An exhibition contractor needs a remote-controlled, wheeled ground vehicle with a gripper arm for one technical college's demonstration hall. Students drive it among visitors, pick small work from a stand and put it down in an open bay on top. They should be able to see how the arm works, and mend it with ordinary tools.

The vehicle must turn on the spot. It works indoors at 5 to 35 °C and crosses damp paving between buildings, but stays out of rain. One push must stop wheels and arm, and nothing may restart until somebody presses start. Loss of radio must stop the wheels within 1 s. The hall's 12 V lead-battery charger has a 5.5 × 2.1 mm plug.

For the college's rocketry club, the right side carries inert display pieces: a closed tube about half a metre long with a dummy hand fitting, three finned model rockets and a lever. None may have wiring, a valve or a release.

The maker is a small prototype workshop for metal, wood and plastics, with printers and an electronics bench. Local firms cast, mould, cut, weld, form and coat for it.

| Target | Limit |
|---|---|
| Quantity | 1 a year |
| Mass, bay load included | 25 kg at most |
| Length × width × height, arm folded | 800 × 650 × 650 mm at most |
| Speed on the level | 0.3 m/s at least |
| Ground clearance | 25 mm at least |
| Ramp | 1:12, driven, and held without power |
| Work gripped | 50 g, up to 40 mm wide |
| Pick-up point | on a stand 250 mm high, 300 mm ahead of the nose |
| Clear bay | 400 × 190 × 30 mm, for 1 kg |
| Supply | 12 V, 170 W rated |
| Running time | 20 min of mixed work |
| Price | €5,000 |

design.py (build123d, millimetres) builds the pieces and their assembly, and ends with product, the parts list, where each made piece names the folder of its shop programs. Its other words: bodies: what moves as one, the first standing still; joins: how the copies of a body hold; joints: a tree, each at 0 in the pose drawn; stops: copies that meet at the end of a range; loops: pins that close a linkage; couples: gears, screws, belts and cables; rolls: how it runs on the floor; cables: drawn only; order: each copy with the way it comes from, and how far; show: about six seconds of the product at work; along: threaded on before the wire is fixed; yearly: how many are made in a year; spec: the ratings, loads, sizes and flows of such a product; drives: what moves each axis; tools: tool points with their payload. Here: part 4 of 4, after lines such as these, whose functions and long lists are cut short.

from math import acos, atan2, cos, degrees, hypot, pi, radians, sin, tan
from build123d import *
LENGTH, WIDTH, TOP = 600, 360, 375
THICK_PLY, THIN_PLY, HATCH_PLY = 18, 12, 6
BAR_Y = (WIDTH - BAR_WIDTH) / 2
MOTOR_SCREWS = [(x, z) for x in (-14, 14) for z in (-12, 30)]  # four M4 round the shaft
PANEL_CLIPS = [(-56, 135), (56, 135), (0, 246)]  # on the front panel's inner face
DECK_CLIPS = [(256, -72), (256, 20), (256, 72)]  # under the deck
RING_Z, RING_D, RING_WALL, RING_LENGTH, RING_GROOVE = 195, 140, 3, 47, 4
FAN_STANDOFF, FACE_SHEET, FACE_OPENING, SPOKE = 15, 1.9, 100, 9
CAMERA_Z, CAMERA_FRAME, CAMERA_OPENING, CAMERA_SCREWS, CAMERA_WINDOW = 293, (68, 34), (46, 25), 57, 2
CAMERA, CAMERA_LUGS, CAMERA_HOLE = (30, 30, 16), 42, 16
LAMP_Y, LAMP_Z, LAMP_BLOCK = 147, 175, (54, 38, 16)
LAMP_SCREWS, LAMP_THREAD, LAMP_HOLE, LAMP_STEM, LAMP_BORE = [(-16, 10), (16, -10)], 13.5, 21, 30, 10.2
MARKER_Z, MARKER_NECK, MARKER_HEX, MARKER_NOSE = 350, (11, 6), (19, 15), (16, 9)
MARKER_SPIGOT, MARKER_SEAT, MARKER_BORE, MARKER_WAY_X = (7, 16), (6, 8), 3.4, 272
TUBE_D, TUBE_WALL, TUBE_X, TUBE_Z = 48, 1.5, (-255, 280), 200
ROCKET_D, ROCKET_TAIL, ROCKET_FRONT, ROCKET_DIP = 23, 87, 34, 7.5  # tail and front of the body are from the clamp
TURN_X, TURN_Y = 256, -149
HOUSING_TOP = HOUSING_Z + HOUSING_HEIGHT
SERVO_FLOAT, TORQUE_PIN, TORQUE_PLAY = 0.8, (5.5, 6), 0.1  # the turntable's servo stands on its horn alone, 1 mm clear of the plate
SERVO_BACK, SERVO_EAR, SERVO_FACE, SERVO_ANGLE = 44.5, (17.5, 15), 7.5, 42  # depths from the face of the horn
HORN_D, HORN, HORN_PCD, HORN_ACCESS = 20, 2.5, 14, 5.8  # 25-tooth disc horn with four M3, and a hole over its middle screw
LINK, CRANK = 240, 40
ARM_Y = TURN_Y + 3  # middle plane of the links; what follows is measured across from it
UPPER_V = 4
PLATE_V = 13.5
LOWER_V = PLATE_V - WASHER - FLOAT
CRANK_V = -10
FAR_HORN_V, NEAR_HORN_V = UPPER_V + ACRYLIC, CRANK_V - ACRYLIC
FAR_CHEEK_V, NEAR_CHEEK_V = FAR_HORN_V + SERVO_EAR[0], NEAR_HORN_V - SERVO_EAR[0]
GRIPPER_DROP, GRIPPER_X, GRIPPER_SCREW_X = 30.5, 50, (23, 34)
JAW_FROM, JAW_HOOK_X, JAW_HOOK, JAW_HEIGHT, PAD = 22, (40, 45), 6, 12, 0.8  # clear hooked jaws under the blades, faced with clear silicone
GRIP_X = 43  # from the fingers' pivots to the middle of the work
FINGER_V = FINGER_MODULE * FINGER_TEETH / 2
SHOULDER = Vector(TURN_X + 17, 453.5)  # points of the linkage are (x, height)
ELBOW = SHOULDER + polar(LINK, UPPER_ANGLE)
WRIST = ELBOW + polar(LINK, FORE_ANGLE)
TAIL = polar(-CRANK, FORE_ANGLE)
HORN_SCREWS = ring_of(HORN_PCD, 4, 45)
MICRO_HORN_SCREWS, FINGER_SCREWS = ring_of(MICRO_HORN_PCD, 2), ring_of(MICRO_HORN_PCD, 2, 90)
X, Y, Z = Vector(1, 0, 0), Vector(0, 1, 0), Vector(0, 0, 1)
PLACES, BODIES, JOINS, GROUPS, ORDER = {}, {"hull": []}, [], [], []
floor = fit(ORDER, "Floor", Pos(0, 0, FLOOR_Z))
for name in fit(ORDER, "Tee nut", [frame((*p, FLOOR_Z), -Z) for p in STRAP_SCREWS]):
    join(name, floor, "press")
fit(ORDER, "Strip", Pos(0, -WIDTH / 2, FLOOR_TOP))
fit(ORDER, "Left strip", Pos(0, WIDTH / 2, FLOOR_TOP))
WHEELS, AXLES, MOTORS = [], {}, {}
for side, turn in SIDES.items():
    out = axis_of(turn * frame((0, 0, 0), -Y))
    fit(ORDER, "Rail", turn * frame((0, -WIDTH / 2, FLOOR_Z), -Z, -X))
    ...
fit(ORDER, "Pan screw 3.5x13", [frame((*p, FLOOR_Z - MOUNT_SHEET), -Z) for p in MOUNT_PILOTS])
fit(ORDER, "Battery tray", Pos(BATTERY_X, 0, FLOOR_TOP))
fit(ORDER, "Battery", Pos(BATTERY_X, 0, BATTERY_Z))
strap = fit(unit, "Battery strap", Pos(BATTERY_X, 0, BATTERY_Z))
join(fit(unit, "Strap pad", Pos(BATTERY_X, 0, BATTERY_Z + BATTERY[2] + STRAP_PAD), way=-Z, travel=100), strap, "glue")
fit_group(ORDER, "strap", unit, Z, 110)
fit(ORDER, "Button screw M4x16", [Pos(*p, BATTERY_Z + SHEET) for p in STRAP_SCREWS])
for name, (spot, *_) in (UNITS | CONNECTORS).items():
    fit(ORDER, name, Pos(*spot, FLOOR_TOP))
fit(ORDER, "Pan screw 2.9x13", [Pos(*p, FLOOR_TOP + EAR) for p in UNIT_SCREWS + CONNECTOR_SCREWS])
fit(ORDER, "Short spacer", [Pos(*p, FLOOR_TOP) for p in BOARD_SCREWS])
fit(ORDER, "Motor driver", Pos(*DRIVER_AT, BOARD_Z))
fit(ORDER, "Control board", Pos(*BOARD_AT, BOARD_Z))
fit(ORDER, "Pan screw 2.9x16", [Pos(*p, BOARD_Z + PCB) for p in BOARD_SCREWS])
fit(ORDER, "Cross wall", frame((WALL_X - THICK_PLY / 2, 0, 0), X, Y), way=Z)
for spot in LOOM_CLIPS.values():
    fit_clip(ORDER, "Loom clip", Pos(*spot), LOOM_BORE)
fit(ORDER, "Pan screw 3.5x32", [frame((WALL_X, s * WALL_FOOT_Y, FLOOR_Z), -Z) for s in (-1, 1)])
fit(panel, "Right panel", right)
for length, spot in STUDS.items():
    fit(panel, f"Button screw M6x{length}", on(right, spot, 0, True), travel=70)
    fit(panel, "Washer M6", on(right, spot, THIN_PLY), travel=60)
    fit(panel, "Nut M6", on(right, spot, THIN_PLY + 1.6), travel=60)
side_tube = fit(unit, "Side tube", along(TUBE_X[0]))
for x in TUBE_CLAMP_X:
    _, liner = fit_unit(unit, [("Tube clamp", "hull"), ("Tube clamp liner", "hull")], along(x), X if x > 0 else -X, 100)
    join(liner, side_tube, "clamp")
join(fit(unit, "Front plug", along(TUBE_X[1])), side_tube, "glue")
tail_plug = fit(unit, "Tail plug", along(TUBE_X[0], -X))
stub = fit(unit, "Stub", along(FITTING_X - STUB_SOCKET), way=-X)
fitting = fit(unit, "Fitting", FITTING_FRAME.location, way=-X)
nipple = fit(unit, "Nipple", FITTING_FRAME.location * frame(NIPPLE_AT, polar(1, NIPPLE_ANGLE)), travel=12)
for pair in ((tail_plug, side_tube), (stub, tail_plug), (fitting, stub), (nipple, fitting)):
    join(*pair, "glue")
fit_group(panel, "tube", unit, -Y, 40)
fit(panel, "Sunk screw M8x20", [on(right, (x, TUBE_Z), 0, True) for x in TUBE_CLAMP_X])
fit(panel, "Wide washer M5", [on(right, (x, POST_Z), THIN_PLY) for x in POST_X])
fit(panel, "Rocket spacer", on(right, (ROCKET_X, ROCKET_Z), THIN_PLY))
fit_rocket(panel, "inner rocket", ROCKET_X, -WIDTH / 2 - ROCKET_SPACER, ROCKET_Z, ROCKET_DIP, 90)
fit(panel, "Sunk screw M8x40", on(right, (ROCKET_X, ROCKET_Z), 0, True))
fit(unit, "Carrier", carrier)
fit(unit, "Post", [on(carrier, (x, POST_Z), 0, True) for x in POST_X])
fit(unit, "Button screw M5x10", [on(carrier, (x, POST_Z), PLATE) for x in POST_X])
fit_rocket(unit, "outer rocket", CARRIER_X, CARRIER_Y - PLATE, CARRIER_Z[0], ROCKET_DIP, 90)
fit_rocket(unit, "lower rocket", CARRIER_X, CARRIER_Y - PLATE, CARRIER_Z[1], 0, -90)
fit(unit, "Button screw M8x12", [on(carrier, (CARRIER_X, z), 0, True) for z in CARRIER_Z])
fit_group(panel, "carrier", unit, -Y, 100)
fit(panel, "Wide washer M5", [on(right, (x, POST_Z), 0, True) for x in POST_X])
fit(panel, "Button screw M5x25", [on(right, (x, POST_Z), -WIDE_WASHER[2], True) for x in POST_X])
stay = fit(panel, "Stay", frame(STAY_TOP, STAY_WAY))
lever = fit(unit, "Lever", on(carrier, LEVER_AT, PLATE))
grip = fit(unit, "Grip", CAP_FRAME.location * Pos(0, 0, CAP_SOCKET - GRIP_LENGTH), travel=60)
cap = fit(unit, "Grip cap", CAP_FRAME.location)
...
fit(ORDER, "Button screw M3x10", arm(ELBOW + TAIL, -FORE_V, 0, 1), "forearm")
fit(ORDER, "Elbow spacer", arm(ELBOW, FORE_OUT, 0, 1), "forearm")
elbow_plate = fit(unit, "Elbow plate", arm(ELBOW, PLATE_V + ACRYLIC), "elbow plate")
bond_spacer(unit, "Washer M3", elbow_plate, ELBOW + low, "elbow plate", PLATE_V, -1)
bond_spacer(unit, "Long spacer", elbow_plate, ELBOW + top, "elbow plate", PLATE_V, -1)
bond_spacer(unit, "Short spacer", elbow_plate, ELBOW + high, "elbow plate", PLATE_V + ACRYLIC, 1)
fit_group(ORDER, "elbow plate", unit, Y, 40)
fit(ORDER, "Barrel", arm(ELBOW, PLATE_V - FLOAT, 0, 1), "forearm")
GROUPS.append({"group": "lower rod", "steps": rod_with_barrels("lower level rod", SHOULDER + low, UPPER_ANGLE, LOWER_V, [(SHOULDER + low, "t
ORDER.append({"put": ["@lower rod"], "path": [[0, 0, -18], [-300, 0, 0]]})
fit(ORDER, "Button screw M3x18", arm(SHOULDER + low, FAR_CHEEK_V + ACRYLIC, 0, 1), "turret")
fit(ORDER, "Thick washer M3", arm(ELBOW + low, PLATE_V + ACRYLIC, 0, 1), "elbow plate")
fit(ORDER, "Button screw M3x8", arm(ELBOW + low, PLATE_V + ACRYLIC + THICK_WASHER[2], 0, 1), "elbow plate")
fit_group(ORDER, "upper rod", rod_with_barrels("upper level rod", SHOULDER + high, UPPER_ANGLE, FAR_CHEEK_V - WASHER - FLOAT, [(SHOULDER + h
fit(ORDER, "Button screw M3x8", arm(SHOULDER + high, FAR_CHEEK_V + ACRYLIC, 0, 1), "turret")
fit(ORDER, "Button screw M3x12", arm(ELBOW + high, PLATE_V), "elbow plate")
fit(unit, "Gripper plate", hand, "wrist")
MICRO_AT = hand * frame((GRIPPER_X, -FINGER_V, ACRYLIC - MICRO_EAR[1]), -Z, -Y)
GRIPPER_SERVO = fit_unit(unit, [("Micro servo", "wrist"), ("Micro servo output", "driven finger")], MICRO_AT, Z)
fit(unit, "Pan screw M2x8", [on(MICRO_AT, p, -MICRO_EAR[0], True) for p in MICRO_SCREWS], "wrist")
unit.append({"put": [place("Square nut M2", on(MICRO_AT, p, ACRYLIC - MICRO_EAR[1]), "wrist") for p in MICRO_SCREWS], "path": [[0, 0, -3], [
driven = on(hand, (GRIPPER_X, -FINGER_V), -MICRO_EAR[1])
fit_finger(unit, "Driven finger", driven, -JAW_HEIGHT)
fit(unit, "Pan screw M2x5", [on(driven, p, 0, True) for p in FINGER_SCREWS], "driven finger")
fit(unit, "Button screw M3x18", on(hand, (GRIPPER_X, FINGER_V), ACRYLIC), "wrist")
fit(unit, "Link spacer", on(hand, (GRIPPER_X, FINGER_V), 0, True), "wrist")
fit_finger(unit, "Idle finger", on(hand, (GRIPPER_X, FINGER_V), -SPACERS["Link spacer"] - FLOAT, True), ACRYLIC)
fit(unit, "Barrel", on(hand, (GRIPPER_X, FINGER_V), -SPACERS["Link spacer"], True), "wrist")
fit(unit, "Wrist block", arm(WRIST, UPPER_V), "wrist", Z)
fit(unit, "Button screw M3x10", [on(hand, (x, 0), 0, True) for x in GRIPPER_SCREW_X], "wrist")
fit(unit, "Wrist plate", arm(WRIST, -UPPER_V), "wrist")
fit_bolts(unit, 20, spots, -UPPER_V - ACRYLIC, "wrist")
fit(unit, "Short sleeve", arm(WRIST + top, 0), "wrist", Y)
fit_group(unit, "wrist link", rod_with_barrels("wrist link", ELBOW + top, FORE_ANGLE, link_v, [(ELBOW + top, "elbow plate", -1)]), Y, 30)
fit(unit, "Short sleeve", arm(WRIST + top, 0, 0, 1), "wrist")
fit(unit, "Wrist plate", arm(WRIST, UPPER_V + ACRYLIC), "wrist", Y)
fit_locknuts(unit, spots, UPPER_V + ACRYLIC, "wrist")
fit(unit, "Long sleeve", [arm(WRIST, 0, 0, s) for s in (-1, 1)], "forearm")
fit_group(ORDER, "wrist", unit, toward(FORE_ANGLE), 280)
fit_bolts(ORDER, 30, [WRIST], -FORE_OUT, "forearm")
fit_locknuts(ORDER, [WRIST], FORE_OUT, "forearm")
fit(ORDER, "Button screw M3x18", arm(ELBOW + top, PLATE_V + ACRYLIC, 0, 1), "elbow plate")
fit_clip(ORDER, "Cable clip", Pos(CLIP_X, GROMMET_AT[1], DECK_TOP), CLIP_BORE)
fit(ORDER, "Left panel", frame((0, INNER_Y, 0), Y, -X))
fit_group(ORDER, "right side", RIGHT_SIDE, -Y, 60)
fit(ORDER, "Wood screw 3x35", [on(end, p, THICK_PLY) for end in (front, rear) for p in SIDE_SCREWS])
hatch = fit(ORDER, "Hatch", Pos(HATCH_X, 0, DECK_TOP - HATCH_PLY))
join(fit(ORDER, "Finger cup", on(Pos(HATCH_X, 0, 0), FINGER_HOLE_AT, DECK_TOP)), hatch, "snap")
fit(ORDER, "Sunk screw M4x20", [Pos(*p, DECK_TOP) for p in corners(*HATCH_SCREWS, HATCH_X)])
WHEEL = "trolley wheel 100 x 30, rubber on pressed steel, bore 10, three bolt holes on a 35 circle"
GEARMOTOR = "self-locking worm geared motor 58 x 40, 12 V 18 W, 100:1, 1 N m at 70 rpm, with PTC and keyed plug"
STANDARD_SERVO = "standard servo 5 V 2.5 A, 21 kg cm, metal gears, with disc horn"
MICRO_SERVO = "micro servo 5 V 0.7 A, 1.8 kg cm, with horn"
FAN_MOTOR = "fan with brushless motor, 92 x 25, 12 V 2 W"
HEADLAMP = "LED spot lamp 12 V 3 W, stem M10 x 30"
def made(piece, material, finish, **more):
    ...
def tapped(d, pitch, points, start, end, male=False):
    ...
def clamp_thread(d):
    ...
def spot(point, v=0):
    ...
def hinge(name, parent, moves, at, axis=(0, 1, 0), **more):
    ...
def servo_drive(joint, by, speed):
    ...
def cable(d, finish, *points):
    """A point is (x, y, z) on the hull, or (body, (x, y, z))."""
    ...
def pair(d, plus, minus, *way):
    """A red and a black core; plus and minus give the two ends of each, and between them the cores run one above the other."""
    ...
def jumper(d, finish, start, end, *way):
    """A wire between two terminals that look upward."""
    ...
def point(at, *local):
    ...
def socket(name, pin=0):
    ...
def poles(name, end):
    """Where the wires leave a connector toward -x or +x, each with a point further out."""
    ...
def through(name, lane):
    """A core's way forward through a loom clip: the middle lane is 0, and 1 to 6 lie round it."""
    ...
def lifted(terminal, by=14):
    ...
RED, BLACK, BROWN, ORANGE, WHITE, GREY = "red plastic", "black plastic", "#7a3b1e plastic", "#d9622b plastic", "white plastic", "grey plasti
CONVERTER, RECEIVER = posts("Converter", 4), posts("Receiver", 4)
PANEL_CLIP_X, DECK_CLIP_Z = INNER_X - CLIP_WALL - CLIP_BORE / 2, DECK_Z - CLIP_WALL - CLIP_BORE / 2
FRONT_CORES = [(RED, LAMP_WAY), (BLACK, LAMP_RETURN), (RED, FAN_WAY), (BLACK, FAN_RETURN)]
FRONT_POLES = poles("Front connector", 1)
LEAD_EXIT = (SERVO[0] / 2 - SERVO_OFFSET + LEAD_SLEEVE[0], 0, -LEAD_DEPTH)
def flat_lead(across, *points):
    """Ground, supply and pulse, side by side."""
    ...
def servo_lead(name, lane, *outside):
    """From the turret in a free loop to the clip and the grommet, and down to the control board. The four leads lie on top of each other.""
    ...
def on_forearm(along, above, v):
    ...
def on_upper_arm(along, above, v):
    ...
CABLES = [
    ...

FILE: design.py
    *[jumper(1.2, finish, socket("receiver") + X * 2.5 * (k - 1), RECEIVER[k], (140, -30, 144 + 2 * k), (200, -44, 140 + 2 * k)) for k, finish in enumerate((BLACK, RED, WHITE))],
    *[cable(1.4, finish, *lifted(start), (44, 68, 150), *through("middle", 3 + k), (100, 58, 128), (176, 58, 132), *through("front", 3 + k), *pole[::-1])
      for k, ((finish, start), pole) in enumerate(zip(FRONT_CORES, poles("Front connector", -1)))],
    *[core for s, (y, z) in zip((-1, 1), PANEL_CLIPS) for core in pair(
        1.4, *[(FRONT_POLES[k][0], point(front, s * LAMP_Y + x, LAMP_Z, THICK_PLY + LAMP_BLOCK[2] - LAMP_STEM)) for k, x in ((0, 2), (1, -2))],
        (275, 38, 118), (274, 30, 132), (PANEL_CLIP_X, y - s * 8, z), (PANEL_CLIP_X, y + s * 8, z), (268, s * 124, 160), (272, s * LAMP_Y, LAMP_Z))],
    *pair(1.4, (FRONT_POLES[2][0], point(FAN_AT, 2, 0, 0)), (FRONT_POLES[3][0], point(FAN_AT, -2, 0, 0)), (275, 56, 118), (268, 36, 160), (270, 6, RING_Z), (284, 0, RING_Z)),
    *pair(1.4, (FRONT_POLES[2][0], point(front, 2, CAMERA_Z, -CAMERA[2])), (FRONT_POLES[3][0], point(front, -2, CAMERA_Z, -CAMERA[2])), (275, 58, 118), (268, 40, 162), (274, 26, 240),
          *[(PANEL_CLIP_X, PANEL_CLIPS[2][0] + y, PANEL_CLIPS[2][1]) for y in (8, -8)], (262, -18, 270), (254, -4, CAMERA_Z)),
    *[cable(1.1, finish, *lifted(socket(f"{side} marker", 1.5 * apart), 50), *[Vector(p) + X * apart for p in (
        (240, -30 + s * 14, 290), *[(x, y + s * out, DECK_CLIP_Z) for x, y in DECK_CLIPS if y * s > 0 for out in (-10, -5, 5, 10)],
        (240, s * 94, 310), (236, s * 110, 307), (250, s * 132, 303), (MARKER_WAY_X, s * BAR_Y, 312), (MARKER_WAY_X - 1, s * BAR_Y, MARKER_Z - 7))],
        *[(x, s * BAR_Y + apart, MARKER_Z) for x in (MARKER_WAY_X + 6, LENGTH / 2, LENGTH / 2 + 18)])
      for side, s in (("right", -1), ("left", 1)) for finish, apart in ((RED, 0.8), (BLACK, -0.8))],
    *servo_lead("turntable", -1.5, ("turret", point(TURN_SERVO_AT, *LEAD_EXIT)), ("turret", (292, TURN_Y, 430)), (315, -146, 400), (322, -135, 382)),
    *servo_lead("shoulder", -0.5, ("turret", point(arm(SHOULDER, FAR_HORN_V, SERVO_ANGLE), *LEAD_EXIT)), ("turret", (292, -101, 470)), ("turret", (302, -112, 455)), (302, -126, 405), (320, -122, 384)),
    *servo_lead("elbow", 0.5, ("turret", point(arm(SHOULDER, NEAR_HORN_V, SERVO_ANGLE, 1), *LEAD_EXIT)), ("turret", (294, -196, 473)), ("turret", (310, -178, 472)), ("turret", (320, -164, 432)), (326, -146, 402), (326, -140, 386)),
    *flat_lead(Y, ("wrist", point(MICRO_AT, -17.1, 0, -27)), ("wrist", spot(WRIST + Vector(42, -6), 14)), ("wrist", spot(WRIST + Vector(28, 12), 16)),
               on_forearm(235, 14, 16), on_forearm(210, 8, 16), on_forearm(203, -6, 16), on_forearm(197, -12, 11), on_forearm(190, -11, 6)),
    cable(5, BLACK, on_forearm(190, -11, 6), on_forearm(174, -11, 6)),  # a three-pin plug and socket
    # The gripper's lead goes round the back of the elbow's sleeve and through the shoulder's axis, so no move of the arm pulls on it.
    *servo_lead("gripper", 1.5, on_forearm(174, -11, 6), on_forearm(160, -8, 3), on_forearm(135, 0, 2), on_forearm(100, 5, 2), on_forearm(40, 6, 2), on_forearm(14, 6, 2),
                on_forearm(0, 8, 2), on_forearm(-8, 0, 2), on_upper_arm(LINK, -8, 2), on_upper_arm(LINK - 14, -6, 2), on_upper_arm(175, -7, 0), on_upper_arm(100, -7, 0),
                on_upper_arm(24, -7, -1), on_upper_arm(8, -5, -1.5), ("turret", spot(SHOULDER + Vector(12, -8), -1.5)), ("turret", (306, ARM_Y, 436)), (320, -150, 404), (330, -143, 388)),
]
product = {
    "name": "Eight-wheeled unmanned ground vehicle with gripper arm",
    "yearly": 1,
    # M3 screws that clamp acrylic are drawn to 0.15 N m, and the M10 through the floor to 4 N m,
    # each above the running torque of the patch or locknut that keeps it there.
    "pieces": {
        "Floor": made("Floor", "plywood", "black paint"),
        "Front panel": made("Front panel", "plywood", "black paint"),
        "Rear panel": made("Rear panel", "plywood", "black paint"),
        "Left panel": made("Left panel", "plywood", "black paint"),
        "Right panel": made("Right panel", "plywood", "black paint"),
        "Cross wall": made("Cross wall", "plywood", "black paint"),
        "Deck": made("Deck", "plywood", "black paint"),
        "Hatch": made("Hatch", "plywood", "black paint"),
        "Lower bar": made("Lower bar", "spruce", "black paint"),
        "Left bar": made("Left bar", "spruce", "black paint"),
        "Right bar": made("Right bar", "spruce", "black paint"),
        "Rear bar": made("Rear bar", "spruce", "black paint"),
        "Deck bracket": made("Deck bracket", "aluminium 6063-T6", "aluminium"),
        "Strip": made("Strip", "aluminium 5052-H32", "white paint"),
        "Left strip": made("Left strip", "aluminium 5052-H32", "white paint"),
        "Runner": made("Runner", "aluminium 5052-H32", "white paint"),
        "Bay stop": made("Bay stop", "aluminium 6063-T6", "aluminium"),
        "Bay lip": made("Bay lip", "aluminium 5052-H32", "aluminium"),
        "Rail": made("Rail", "aluminium 6063-T6", "#76715f paint"),
        "Bearing block": made("Bearing block", "aluminium 6061-T6", "aluminium"),
        "Axle retainer": made("Axle retainer", "aluminium 5052-H32", "aluminium"),
        "Axle": made("Axle", "steel C45", "zinc steel"),
        "Hub adapter": made("Hub adapter", "aluminium 6061-T6", "aluminium"),
        "Motor bracket": made("Motor bracket", "aluminium 5052-H32", "aluminium"),
        "Battery tray": made("Battery tray", "aluminium 5052-H32", "aluminium"),
        "Battery strap": made("Battery strap", "aluminium 5052-H32", "aluminium"),
        "Switch plate": made("Switch plate", "aluminium 5052-H32", "aluminium"),
        "Control board": made("Control board", "FR4", "green plastic"),
        "Front ring": made("Front ring", "aluminium 6061-T6", "aluminium"),
        "Face plate": made("Face plate", "aluminium 5052-H32", "#55524c paint"),
        "Fan guard": made("Fan guard", "acrylic", "black plastic"),
        "Front boss": made("Front boss", "acrylic", "#c9ccc6 plastic"),
        "Camera frame": made("Camera frame", "aluminium 5052-H32", "aluminium"),
        "Camera window": made("Camera window", "acrylic", "clear"),
        "Lamp block": made("Lamp block", "acetal (POM)", "#c9ccc6 plastic"),
        "Marker holder": made("Marker holder", "aluminium 6061-T6", "aluminium"),
        "Side tube": made("Side tube", "aluminium 6063-T6", "aluminium"),
        "Front plug": made("Front plug", "aluminium 6061-T6", "aluminium"),
        "Tail plug": made("Tail plug", "aluminium 6061-T6", "aluminium"),
        "Stub": made("Stub", "copper", "#d9a873 paint"),
        "Fitting": made("Fitting", "PA12", "#21409a paint"),
        "Nipple": made("Nipple", "aluminium 6061-T6", "aluminium"),
        "Stay": made("Stay", "stainless steel 304", "stainless steel"),
        "Lever": made("Lever", "mild steel S235", "black paint"),
        "Grip": made("Grip", "PETG", "black plastic"),
        "Grip cap": made("Grip cap", "PETG", "#1c3266 plastic"),
        "Rocket body": made("Rocket body", "PETG", "black plastic"),
        "Rocket nose": made("Rocket nose", "aluminium 6061-T6", "aluminium"),
        "Fin": made("Fin", "aluminium 5052-H32", "aluminium"),
        "Rocket spacer": made("Rocket spacer", "acetal (POM)", "black plastic"),
        "Post": made("Post", "aluminium 6061-T6", "black paint"),
        "Carrier": made("Carrier", "mild steel S235", "black paint"),
        "Base plate": made("Base plate", "acrylic", "clear"),
        "Turntable housing": made("Turntable housing", "acetal (POM)", "white plastic"),
        "Bearing retainer": made("Bearing retainer", "aluminium 5052-H32", "white paint"),
        "Turntable hub": made("Turntable hub", "aluminium 6061-T6", "aluminium"),
        "Riser": made("Riser", "acrylic", "clear"),
        "Turret plate": made("Turret plate", "acrylic", "clear"),
        "Cross block": made("Cross block", "acrylic", "clear"),
        "Arm rest": made("Arm rest", "acrylic", "clear"),
        "Cheek": made("Cheek", "acrylic", "clear"),
        "Driven arm plate": made("Driven arm plate", "acrylic", "white plastic"),
        "Idle arm plate": made("Idle arm plate", "acrylic", "white plastic"),
        "Arm web": made("Arm web", "acrylic", "white plastic"),
        "Horn washer": made("Horn washer", "aluminium 5052-H32", "aluminium"),
        "Forearm plate": made("Forearm plate", "acrylic", "white plastic"),
        "Tail plate": made("Tail plate", "acrylic", "white plastic"),
        "Rod": made("Rod", "acrylic", "white plastic"),
        "Lower rod": made("Lower rod", "acrylic", "white plastic"),
        "Level rod": made("Level rod", "acrylic", "white plastic"),
        "Crank": made("Crank", "acrylic", "white plastic"),
        "Elbow plate": made("Elbow plate", "acrylic", "white plastic"),
        "Wrist plate": made("Wrist plate", "acrylic", "white plastic"),
        "Wrist block": made("Wrist block", "acrylic", "clear"),
        "Gripper plate": made("Gripper plate", "acrylic", "clear"),
        "Driven finger": made("Driven finger", "acrylic", "white plastic"),
        "Idle finger": made("Idle finger", "acrylic", "white plastic"),
        "Jaw": made("Jaw", "acrylic", "clear"),
        "Barrel": made("Barrel", "brass C360", "nickel"),
        "Idler pin": made("Idler pin", "brass C360", "brass"),
        "Long sleeve": made("Long sleeve", "brass C360", "brass"),
        "Short sleeve": made("Short sleeve", "brass C360", "brass"),
        "Tail spacer": made("Tail spacer", "aluminium 6061-T6", "aluminium"),
        "Short spacer": made("Short spacer", "aluminium 6061-T6", "aluminium"),
        "Link spacer": made("Link spacer", "aluminium 6061-T6", "aluminium"),
        "Long spacer": made("Long spacer", "aluminium 6061-T6", "aluminium"),
        "Elbow spacer": made("Elbow spacer", "aluminium 6061-T6", "aluminium"),
        "Fore spacer": made("Fore spacer", "aluminium 6061-T6", "aluminium"),
        "Short barrel": made("Short barrel", "brass C360", "nickel"),
        "Tyre": {"bought": WHEEL, "finish": "black rubber", "material": "rubber", "grams": 150},
        "Wheel centre": {"bought": WHEEL, "finish": "zinc steel", "material": "steel", "grams": 100},
        "Axle bearing inner": {"bought": "BEARING 6000 with 2RS seals and C3 clearance", "finish": "steel", "material": "steel"},
        "Axle bearing outer": {"bought": "BEARING 6000 with 2RS seals and C3 clearance", "finish": "steel", "material": "steel"},
        "Turntable bearing inner": {"bought": "BEARING 6805"},
        "Turntable bearing outer": {"bought": "BEARING 6805"},
        "Gearmotor": {"bought": GEARMOTOR, "finish": "zinc steel", "material": "steel", "grams": 345, "threads": tapped(4, 0.7, MOTOR_SCREWS, 0, -9)},
        "Gearmotor shaft": {"bought": GEARMOTOR, "finish": "steel", "material": "steel", "grams": 10},
        "Coupling": {"bought": "Oldham coupling 25 x 30, slit clamp hubs, bores 8 and 10, 4.5 N m", "finish": "aluminium", "material": "aluminium", "grams": 30},
        "Servo": {"bought": STANDARD_SERVO, "finish": "#26222c plastic", "material": "PA6-GF30", "grams": 54},
        "Servo output": {"bought": STANDARD_SERVO, "finish": "aluminium", "material": "aluminium", "grams": 6, "threads": tapped(3, 0.5, HORN_SCREWS, 0, -HORN)},
        "Micro servo": {"bought": MICRO_SERVO, "finish": "#232a7a plastic", "material": "PC", "grams": 8},
        "Micro servo output": {"bought": MICRO_SERVO, "finish": "white plastic", "material": "PA6", "grams": 1, "threads": tapped(2, 0.4, MICRO_HORN_SCREWS, 0, -2)},
        "Battery": {"bought": "sealed lead battery 12 V 7 Ah", "finish": "dark grey plastic", "material": "ABS", "grams": 2100},
        "Strap pad": {"bought": "self-adhesive foam tape 24 x 3", "finish": "black rubber", "material": "foam", "grams": 2},
        "Fuse block": {"bought": "blade fuse block, 4 ways with negative bus, 32 V 30 A a way", "finish": "black plastic", "material": "PA6", "grams": 80},
        "Main fuse": {"bought": "fuse holder with 30 A blade fuse", "finish": "black plastic", "material": "PA6", "grams": 20},
        "Charge fuse": {"bought": "fuse holder with 5 A blade fuse", "finish": "black plastic", "material": "PA6", "grams": 20},
        "Relay": {"bought": "power relay 12 V, 2 NO 30 A, with coil diode, cased, two lugs", "finish": "black plastic", "material": "PA6", "grams": 90},
        "Converter": {"bought": "step-down converter 12 V to 5 V 10 A", "finish": "aluminium", "material": "aluminium", "grams": 90},
        "Receiver": {"bought": "radio receiver 433 MHz 5 V, serial, inner aerial", "finish": "blue plastic", "material": "ABS", "grams": 12},
        "Motor driver": {"bought": "dual H-bridge motor driver 6-30 V, 2 x 18 A, with current sensing and a chopper limit set to 11 A", "finish": "red plastic", "material": "FR4", "grams": 55},
        "Rear connector": {"bought": "keyed latching connector, 7 poles 30 A, with lugs", "finish": "red plastic", "material": "PC", "grams": 35},
        "Front connector": {"bought": "keyed latching connector, 4 poles 15 A, with lugs", "finish": "red plastic", "material": "PC", "grams": 20},
        "Stop button": {"bought": "latching mushroom stop button 22 mm, 1 NC, 24 V 10 A", "finish": "red plastic", "material": "PA6", "grams": 45, "threads": tapped(22, 1, [(0, 0)], 0, -14, True)},
        "Button nut": {"bought": "panel nut M22 x 1", "finish": "nickel", "material": "brass", "grams": 4, "threads": tapped(22, 1, [(0, 0)], 0, 3)},
        "Start button": {"bought": "push button 16 mm, 1 NO, 24 V 5 A", "finish": "green plastic", "material": "PA6", "grams": 10, "threads": tapped(16, 1, [(0, 0)], 0, -10, True)},
        "Start nut": {"bought": "panel nut M16 x 1", "finish": "nickel", "material": "brass", "grams": 3, "threads": tapped(16, 1, [(0, 0)], 0, 3)},
        "Main switch": {"bought": "snap-in rocker switch 22 x 30, 12 V 30 A", "finish": "black plastic", "material": "PA6", "grams": 15},
        "Charge socket": {"bought": "JACK 5.5x2.1"},
        "Socket nut": {"bought": "ISO4035 M8x1"},
        "Fan": {"bought": FAN_MOTOR, "finish": "black plastic", "material": "PBT-GF30", "grams": 60},
        "Fan rotor": {"bought": FAN_MOTOR, "finish": "black plastic", "material": "PBT-GF30", "grams": 30},
        "Camera": {"bought": "wireless camera 12 V 2 W", "finish": "black plastic", "material": "ABS", "grams": 30},
        "Headlamp": {"bought": HEADLAMP, "finish": "black paint", "material": "aluminium", "grams": 20, "threads": tapped(10, 1.5, [(0, 0)], 0, -LAMP_STEM, True)},
        "Headlamp lens": {"bought": HEADLAMP, "finish": "chrome", "material": "acrylic", "grams": 1},
        "Marker LED": {"bought": "LED 5", "finish": "clear"},
        "Tube clamp": {"bought": "lined pipe clamp 48, M8", "finish": "zinc steel", "material": "steel", "grams": 55, "threads": clamp_thread(TUBE_D)},
        "Tube clamp liner": {"bought": "lined pipe clamp 48, M8", "finish": "black rubber", "material": "rubber", "grams": 10},
        "Rocket clamp": {"bought": "lined pipe clamp 20-24, M8", "finish": "zinc steel", "material": "steel", "grams": 38, "threads": clamp_thread(ROCKET_D)},
        "Rocket clamp liner": {"bought": "lined pipe clamp 20-24, M8", "finish": "black rubber", "material": "rubber", "grams": 5},
        "Tee nut": {"bought": "tee nut M4 x 8", "finish": "zinc steel", "material": "steel", "grams": 2, "threads": tapped(4, 0.7, [(0, 0)], 1.2, -8)},
        "Grommet": {"bought": "cable grommet 14 x 18", "finish": "black rubber", "material": "rubber", "grams": 2},
        "Finger cup": {"bought": "blind cup grommet 20 x 6", "finish": "black rubber", "material": "rubber", "grams": 3},
        "Cable clip": {"bought": "P-clip cable clamp 5", "finish": "black plastic", "material": "PA6", "grams": 1},
        "Loom clip": {"bought": "P-clip cable clamp 12", "finish": "black plastic", "material": "PA6", "grams": 1.5},
        "Grip pad": {"bought": "self-adhesive silicone strip 12 x 0.8", "finish": "clear", "material": "silicone", "grams": 0.3},
        "Rest pad": {"bought": "self-adhesive silicone bumper 14 x 10 x 2", "finish": "clear", "material": "silicone", "grams": 0.3},
        "Fan standoff": {"bought": "hexagon standoff M4 x 15, tapped through", "finish": "nickel", "material": "brass", "grams": 4, "threads": tapped(4, 0.7, [(0, 0)], 0, FAN_STANDOFF)},
        "Torque pin": {"bought": "hexagon standoff M3 x 6, tapped through", "finish": "nickel", "material": "brass", "grams": 1, "threads": tapped(3, 0.5, [(0, 0)], 0, TORQUE_PIN[1])},
        "Wide washer M5": {"bought": "wide washer DIN 9021 M5", "finish": "zinc steel", "material": "steel"},
        "Thick washer M3": {"bought": "thick washer DIN 7349 M3", "finish": "zinc steel", "material": "steel"},
        "Square nut M2": {"bought": "square nut DIN 562 M2", "finish": "zinc steel", "material": "steel", "threads": tapped(2, 0.4, [(0, 0)], 0, 1.2)},
        "Square nut M3": {"bought": "square nut DIN 562 M3", "finish": "zinc steel", "material": "steel", "threads": tapped(3, 0.5, [(0, 0)], 0, 1.8)},
        "Button screw M3x8": {"bought": "ISO7380 M3x8 with nylon patch", "finish": "zinc steel"},
        "Button screw M3x10": {"bought": "ISO7380 M3x10 with nylon patch", "finish": "zinc steel"},
        "Button screw M3x12": {"bought": "ISO7380 M3x12 with nylon patch", "finish": "zinc steel"},
        "Button screw M3x14": {"bought": "ISO7380 M3x14 with nylon patch", "finish": "zinc steel"},
        "Button screw M3x16": {"bought": "ISO7380 M3x16 with nylon patch", "finish": "zinc steel"},
        "Button screw M3x18": {"bought": "ISO7380 M3x18 with nylon patch", "finish": "zinc steel"},
        "Button screw M3x20": {"bought": "ISO7380 M3x20 with nylon patch", "finish": "zinc steel"},
        "Button screw M3x30": {"bought": "ISO7380 M3x30 with nylon patch", "finish": "zinc steel"},
        "Button screw M4x8": {"bought": "ISO7380 M4x8 with nylon patch", "finish": "zinc steel"},
        "Button screw M4x10": {"bought": "ISO7380 M4x10 with nylon patch", "finish": "zinc steel"},
        "Button screw M4x12": {"bought": "ISO7380 M4x12", "finish": "zinc steel"},
        "Button screw M4x16": {"bought": "ISO7380 M4x16", "finish": "zinc steel"},
        "Button screw M4x20": {"bought": "ISO7380 M4x20", "finish": "zinc steel"},
        "Button screw M4x30": {"bought": "ISO7380 M4x30", "finish": "zinc steel"},
        "Button screw M5x10": {"bought": "ISO7380 M5x10 with nylon patch", "finish": "zinc steel"},
        "Button screw M5x25": {"bought": "ISO7380 M5x25", "finish": "zinc steel"},
        "Button screw M6x25": {"bought": "ISO7380 M6x25", "finish": "zinc steel"},
        "Button screw M6x60": {"bought": "ISO7380 M6x60", "finish": "zinc steel"},
        "Button screw M8x12": {"bought": "ISO7380 M8x12 with nylon patch", "finish": "zinc steel"},
        "Cap screw M4x50": {"bought": "ISO4762 M4x50", "finish": "zinc steel"},
        "Cap screw M10x30": {"bought": "ISO4762 M10x30 with nylon patch", "finish": "blackened steel"},
        "Locknut M3": {"bought": "ISO10511 M3"},
        "Locknut M4": {"bought": "ISO10511 M4"},
        "Locknut M8": {"bought": "ISO7040 M8"},
        "Locknut M10": {"bought": "ISO7040 M10"},
        "Nut M3": {"bought": "ISO4032 M3"},
        "Nut M6": {"bought": "ISO4032 M6"},
        "Pan screw 2.9x13": {"bought": "TAPPING 2.9x13", "finish": "zinc steel"},
        "Pan screw 2.9x16": {"bought": "TAPPING 2.9x16", "finish": "zinc steel"},
        "Pan screw 3.5x13": {"bought": "TAPPING 3.5x13", "finish": "zinc steel"},
        "Pan screw 3.5x32": {"bought": "TAPPING 3.5x32", "finish": "zinc steel"},
        "Pan screw M2x5": {"bought": "ISO7045 M2x5", "finish": "zinc steel"},
        "Pan screw M2x8": {"bought": "ISO7045 M2x8", "finish": "zinc steel"},
        "Set screw M4x5": {"bought": "ISO4026 M4x5 with nylon patch", "finish": "zinc steel"},
        "Sunk screw M3x8": {"bought": "ISO10642 M3x8 with nylon patch", "finish": "zinc steel"},
        "Sunk screw M4x20": {"bought": "ISO10642 M4x20", "finish": "blackened steel"},
        "Sunk screw M4x25": {"bought": "ISO10642 M4x25", "finish": "zinc steel"},
        "Sunk screw M8x20": {"bought": "ISO10642 M8x20", "finish": "zinc steel"},
        "Sunk screw M8x40": {"bought": "ISO10642 M8x40", "finish": "zinc steel"},
        "Washer M3": {"bought": "ISO7089 M3"},
        "Washer M4": {"bought": "ISO7089 M4"},
        "Washer M6": {"bought": "ISO7089 M6"},
        "Washer M8": {"bought": "ISO7089 M8"},
        "Wood screw 3x35": {"bought": "WOOD 3x35", "finish": "blackened steel"},
        "Wood screw 4x50": {"bought": "WOOD 4x50", "finish": "blackened steel"},
    },

    "bodies": BODIES,
    "joins": JOINS,  # the tee nuts are held by their prongs rather than by a press fit
    "joints": [
        *[hinge(body, "hull", body, at.position) for body, at in AXLES.items()],
        hinge("fan", "hull", "fan", FAN_AT.position, X),
        hinge("turntable", "hull", "turret", (TURN_X, TURN_Y, HOUSING_TOP), Z, range=[-90, 90]),
        hinge("shoulder", "turret", "upper arm", spot(SHOULDER, UPPER_V), range=[0, 160]),
        # Each range is its servo's; the controller also keeps 23 to 143 degrees between upper arm and forearm, lowers the jaws into the bay only with the turntable at 88 or more, and lifts them over the bay's lip before the turntable turns
        # The level rod meets the shoulder servo just past 160. The jaws work from 195 above the ground upward, and on the bay's floor.
        hinge("elbow", "turret", "crank", spot(SHOULDER, CRANK_V), range=[0, 115], after={"shoulder": 118}),
        hinge("forearm pivot", "upper arm", "forearm", spot(ELBOW)),
        hinge("crank pin", "crank", "drive rod", spot(SHOULDER + TAIL, rod_v)),
        hinge("elbow plate pivot", "forearm", "elbow plate", spot(ELBOW, PLATE_V)),
        hinge("upper rod pin", "turret", "upper level rod", spot(SHOULDER + high, FAR_CHEEK_V - 2)),
        hinge("lower rod pin", "turret", "lower level rod", spot(SHOULDER + low, LOWER_V)),
        hinge("wrist", "forearm", "wrist", spot(WRIST)),
        hinge("link pin", "elbow plate", "wrist link", spot(ELBOW + top)),
        hinge("gripper", "wrist", "driven finger", driven.position, -Z, range=[-3, 28]),
        hinge("idle finger", "wrist", "idle finger", driven.position + Y * 2 * FINGER_V, -Z),
    ],
    "loops": [
        {"between": ["drive rod", "forearm"], "at": spot(ELBOW + TAIL, rod_v), "axis": [0, 1, 0]},
        {"between": ["upper level rod", "elbow plate"], "at": spot(ELBOW + high, FAR_CHEEK_V - 2), "axis": [0, 1, 0]},
        {"between": ["lower level rod", "elbow plate"], "at": spot(ELBOW + low, LOWER_V), "axis": [0, 1, 0]},
        {"between": ["wrist link", "wrist"], "at": spot(WRIST + top), "axis": [0, 1, 0]},
    ],
    "stops": [{"joint": "shoulder", "at": 0, "between": ["Driven arm plate-1", "Rest pad-1"]}],
    "couples": [{"follows": "idle finger", "drive": "gripper", "ratio": -1, "between": ["Idle finger-1", "Driven finger-1"]}],
    "rolls": {"along": [1, 0, 0], "wheels": WHEELS},
    "drives": [
        *[{"joint": body, "by": by, "rated": 1, "peak": 2, "speed": 420, "brake": True} for body, by in MOTORS.items()],  # the worm is the brake
        servo_drive("turntable", TURN_SERVO, 120),
        servo_drive("shoulder", SHOULDER_SERVO, 60),
        servo_drive("elbow", ELBOW_SERVO, 60),
        {"joint": "gripper", "by": GRIPPER_SERVO, "rated": 0.06, "peak": 0.17, "speed": 300, "brake": False},
        {"joint": "fan", "by": FAN_PARTS, "rated": 0.004, "peak": 0.008, "speed": 12000, "brake": False},
    ],
    "tools": [{"on": "Gripper plate-1", "at": [WRIST.X + GRIPPER_X + GRIP_X, ARM_Y, driven.position.Z - JAW_HEIGHT / 2], "payload_kg": 0.05}],
    "cables": CABLES,
    "order": GROUPS + ORDER,
    "show": [
        {"move": {"roll": 250}, "seconds": 1},
        {"move": {"shoulder": 105, "elbow": 15, "gripper": 28}, "seconds": 1.8},
        {"move": {"shoulder": 158, "elbow": 100}, "seconds": 1.5},
        {"move": {"gripper": 13}, "seconds": 0.3},
        {"move": {"shoulder": 98, "elbow": 92}, "seconds": 1},
        {"move": {"turntable": 88}, "seconds": 0.8},
        {"move": {"shoulder": 116, "elbow": 111}, "seconds": 0.5},
        {"move": {"gripper": 26}, "seconds": 0.3},
        {"move": {"shoulder": 98, "elbow": 92}, "seconds": 0.5},
        {"move": {"shoulder": 0, "elbow": 0, "turntable": 0, "gripper": 0, "roll": 0}, "seconds": 2},
    ],
    # The mass is an estimate.
    "spec": {"grams": 20000, "volts": 12, "watts": 170},
}
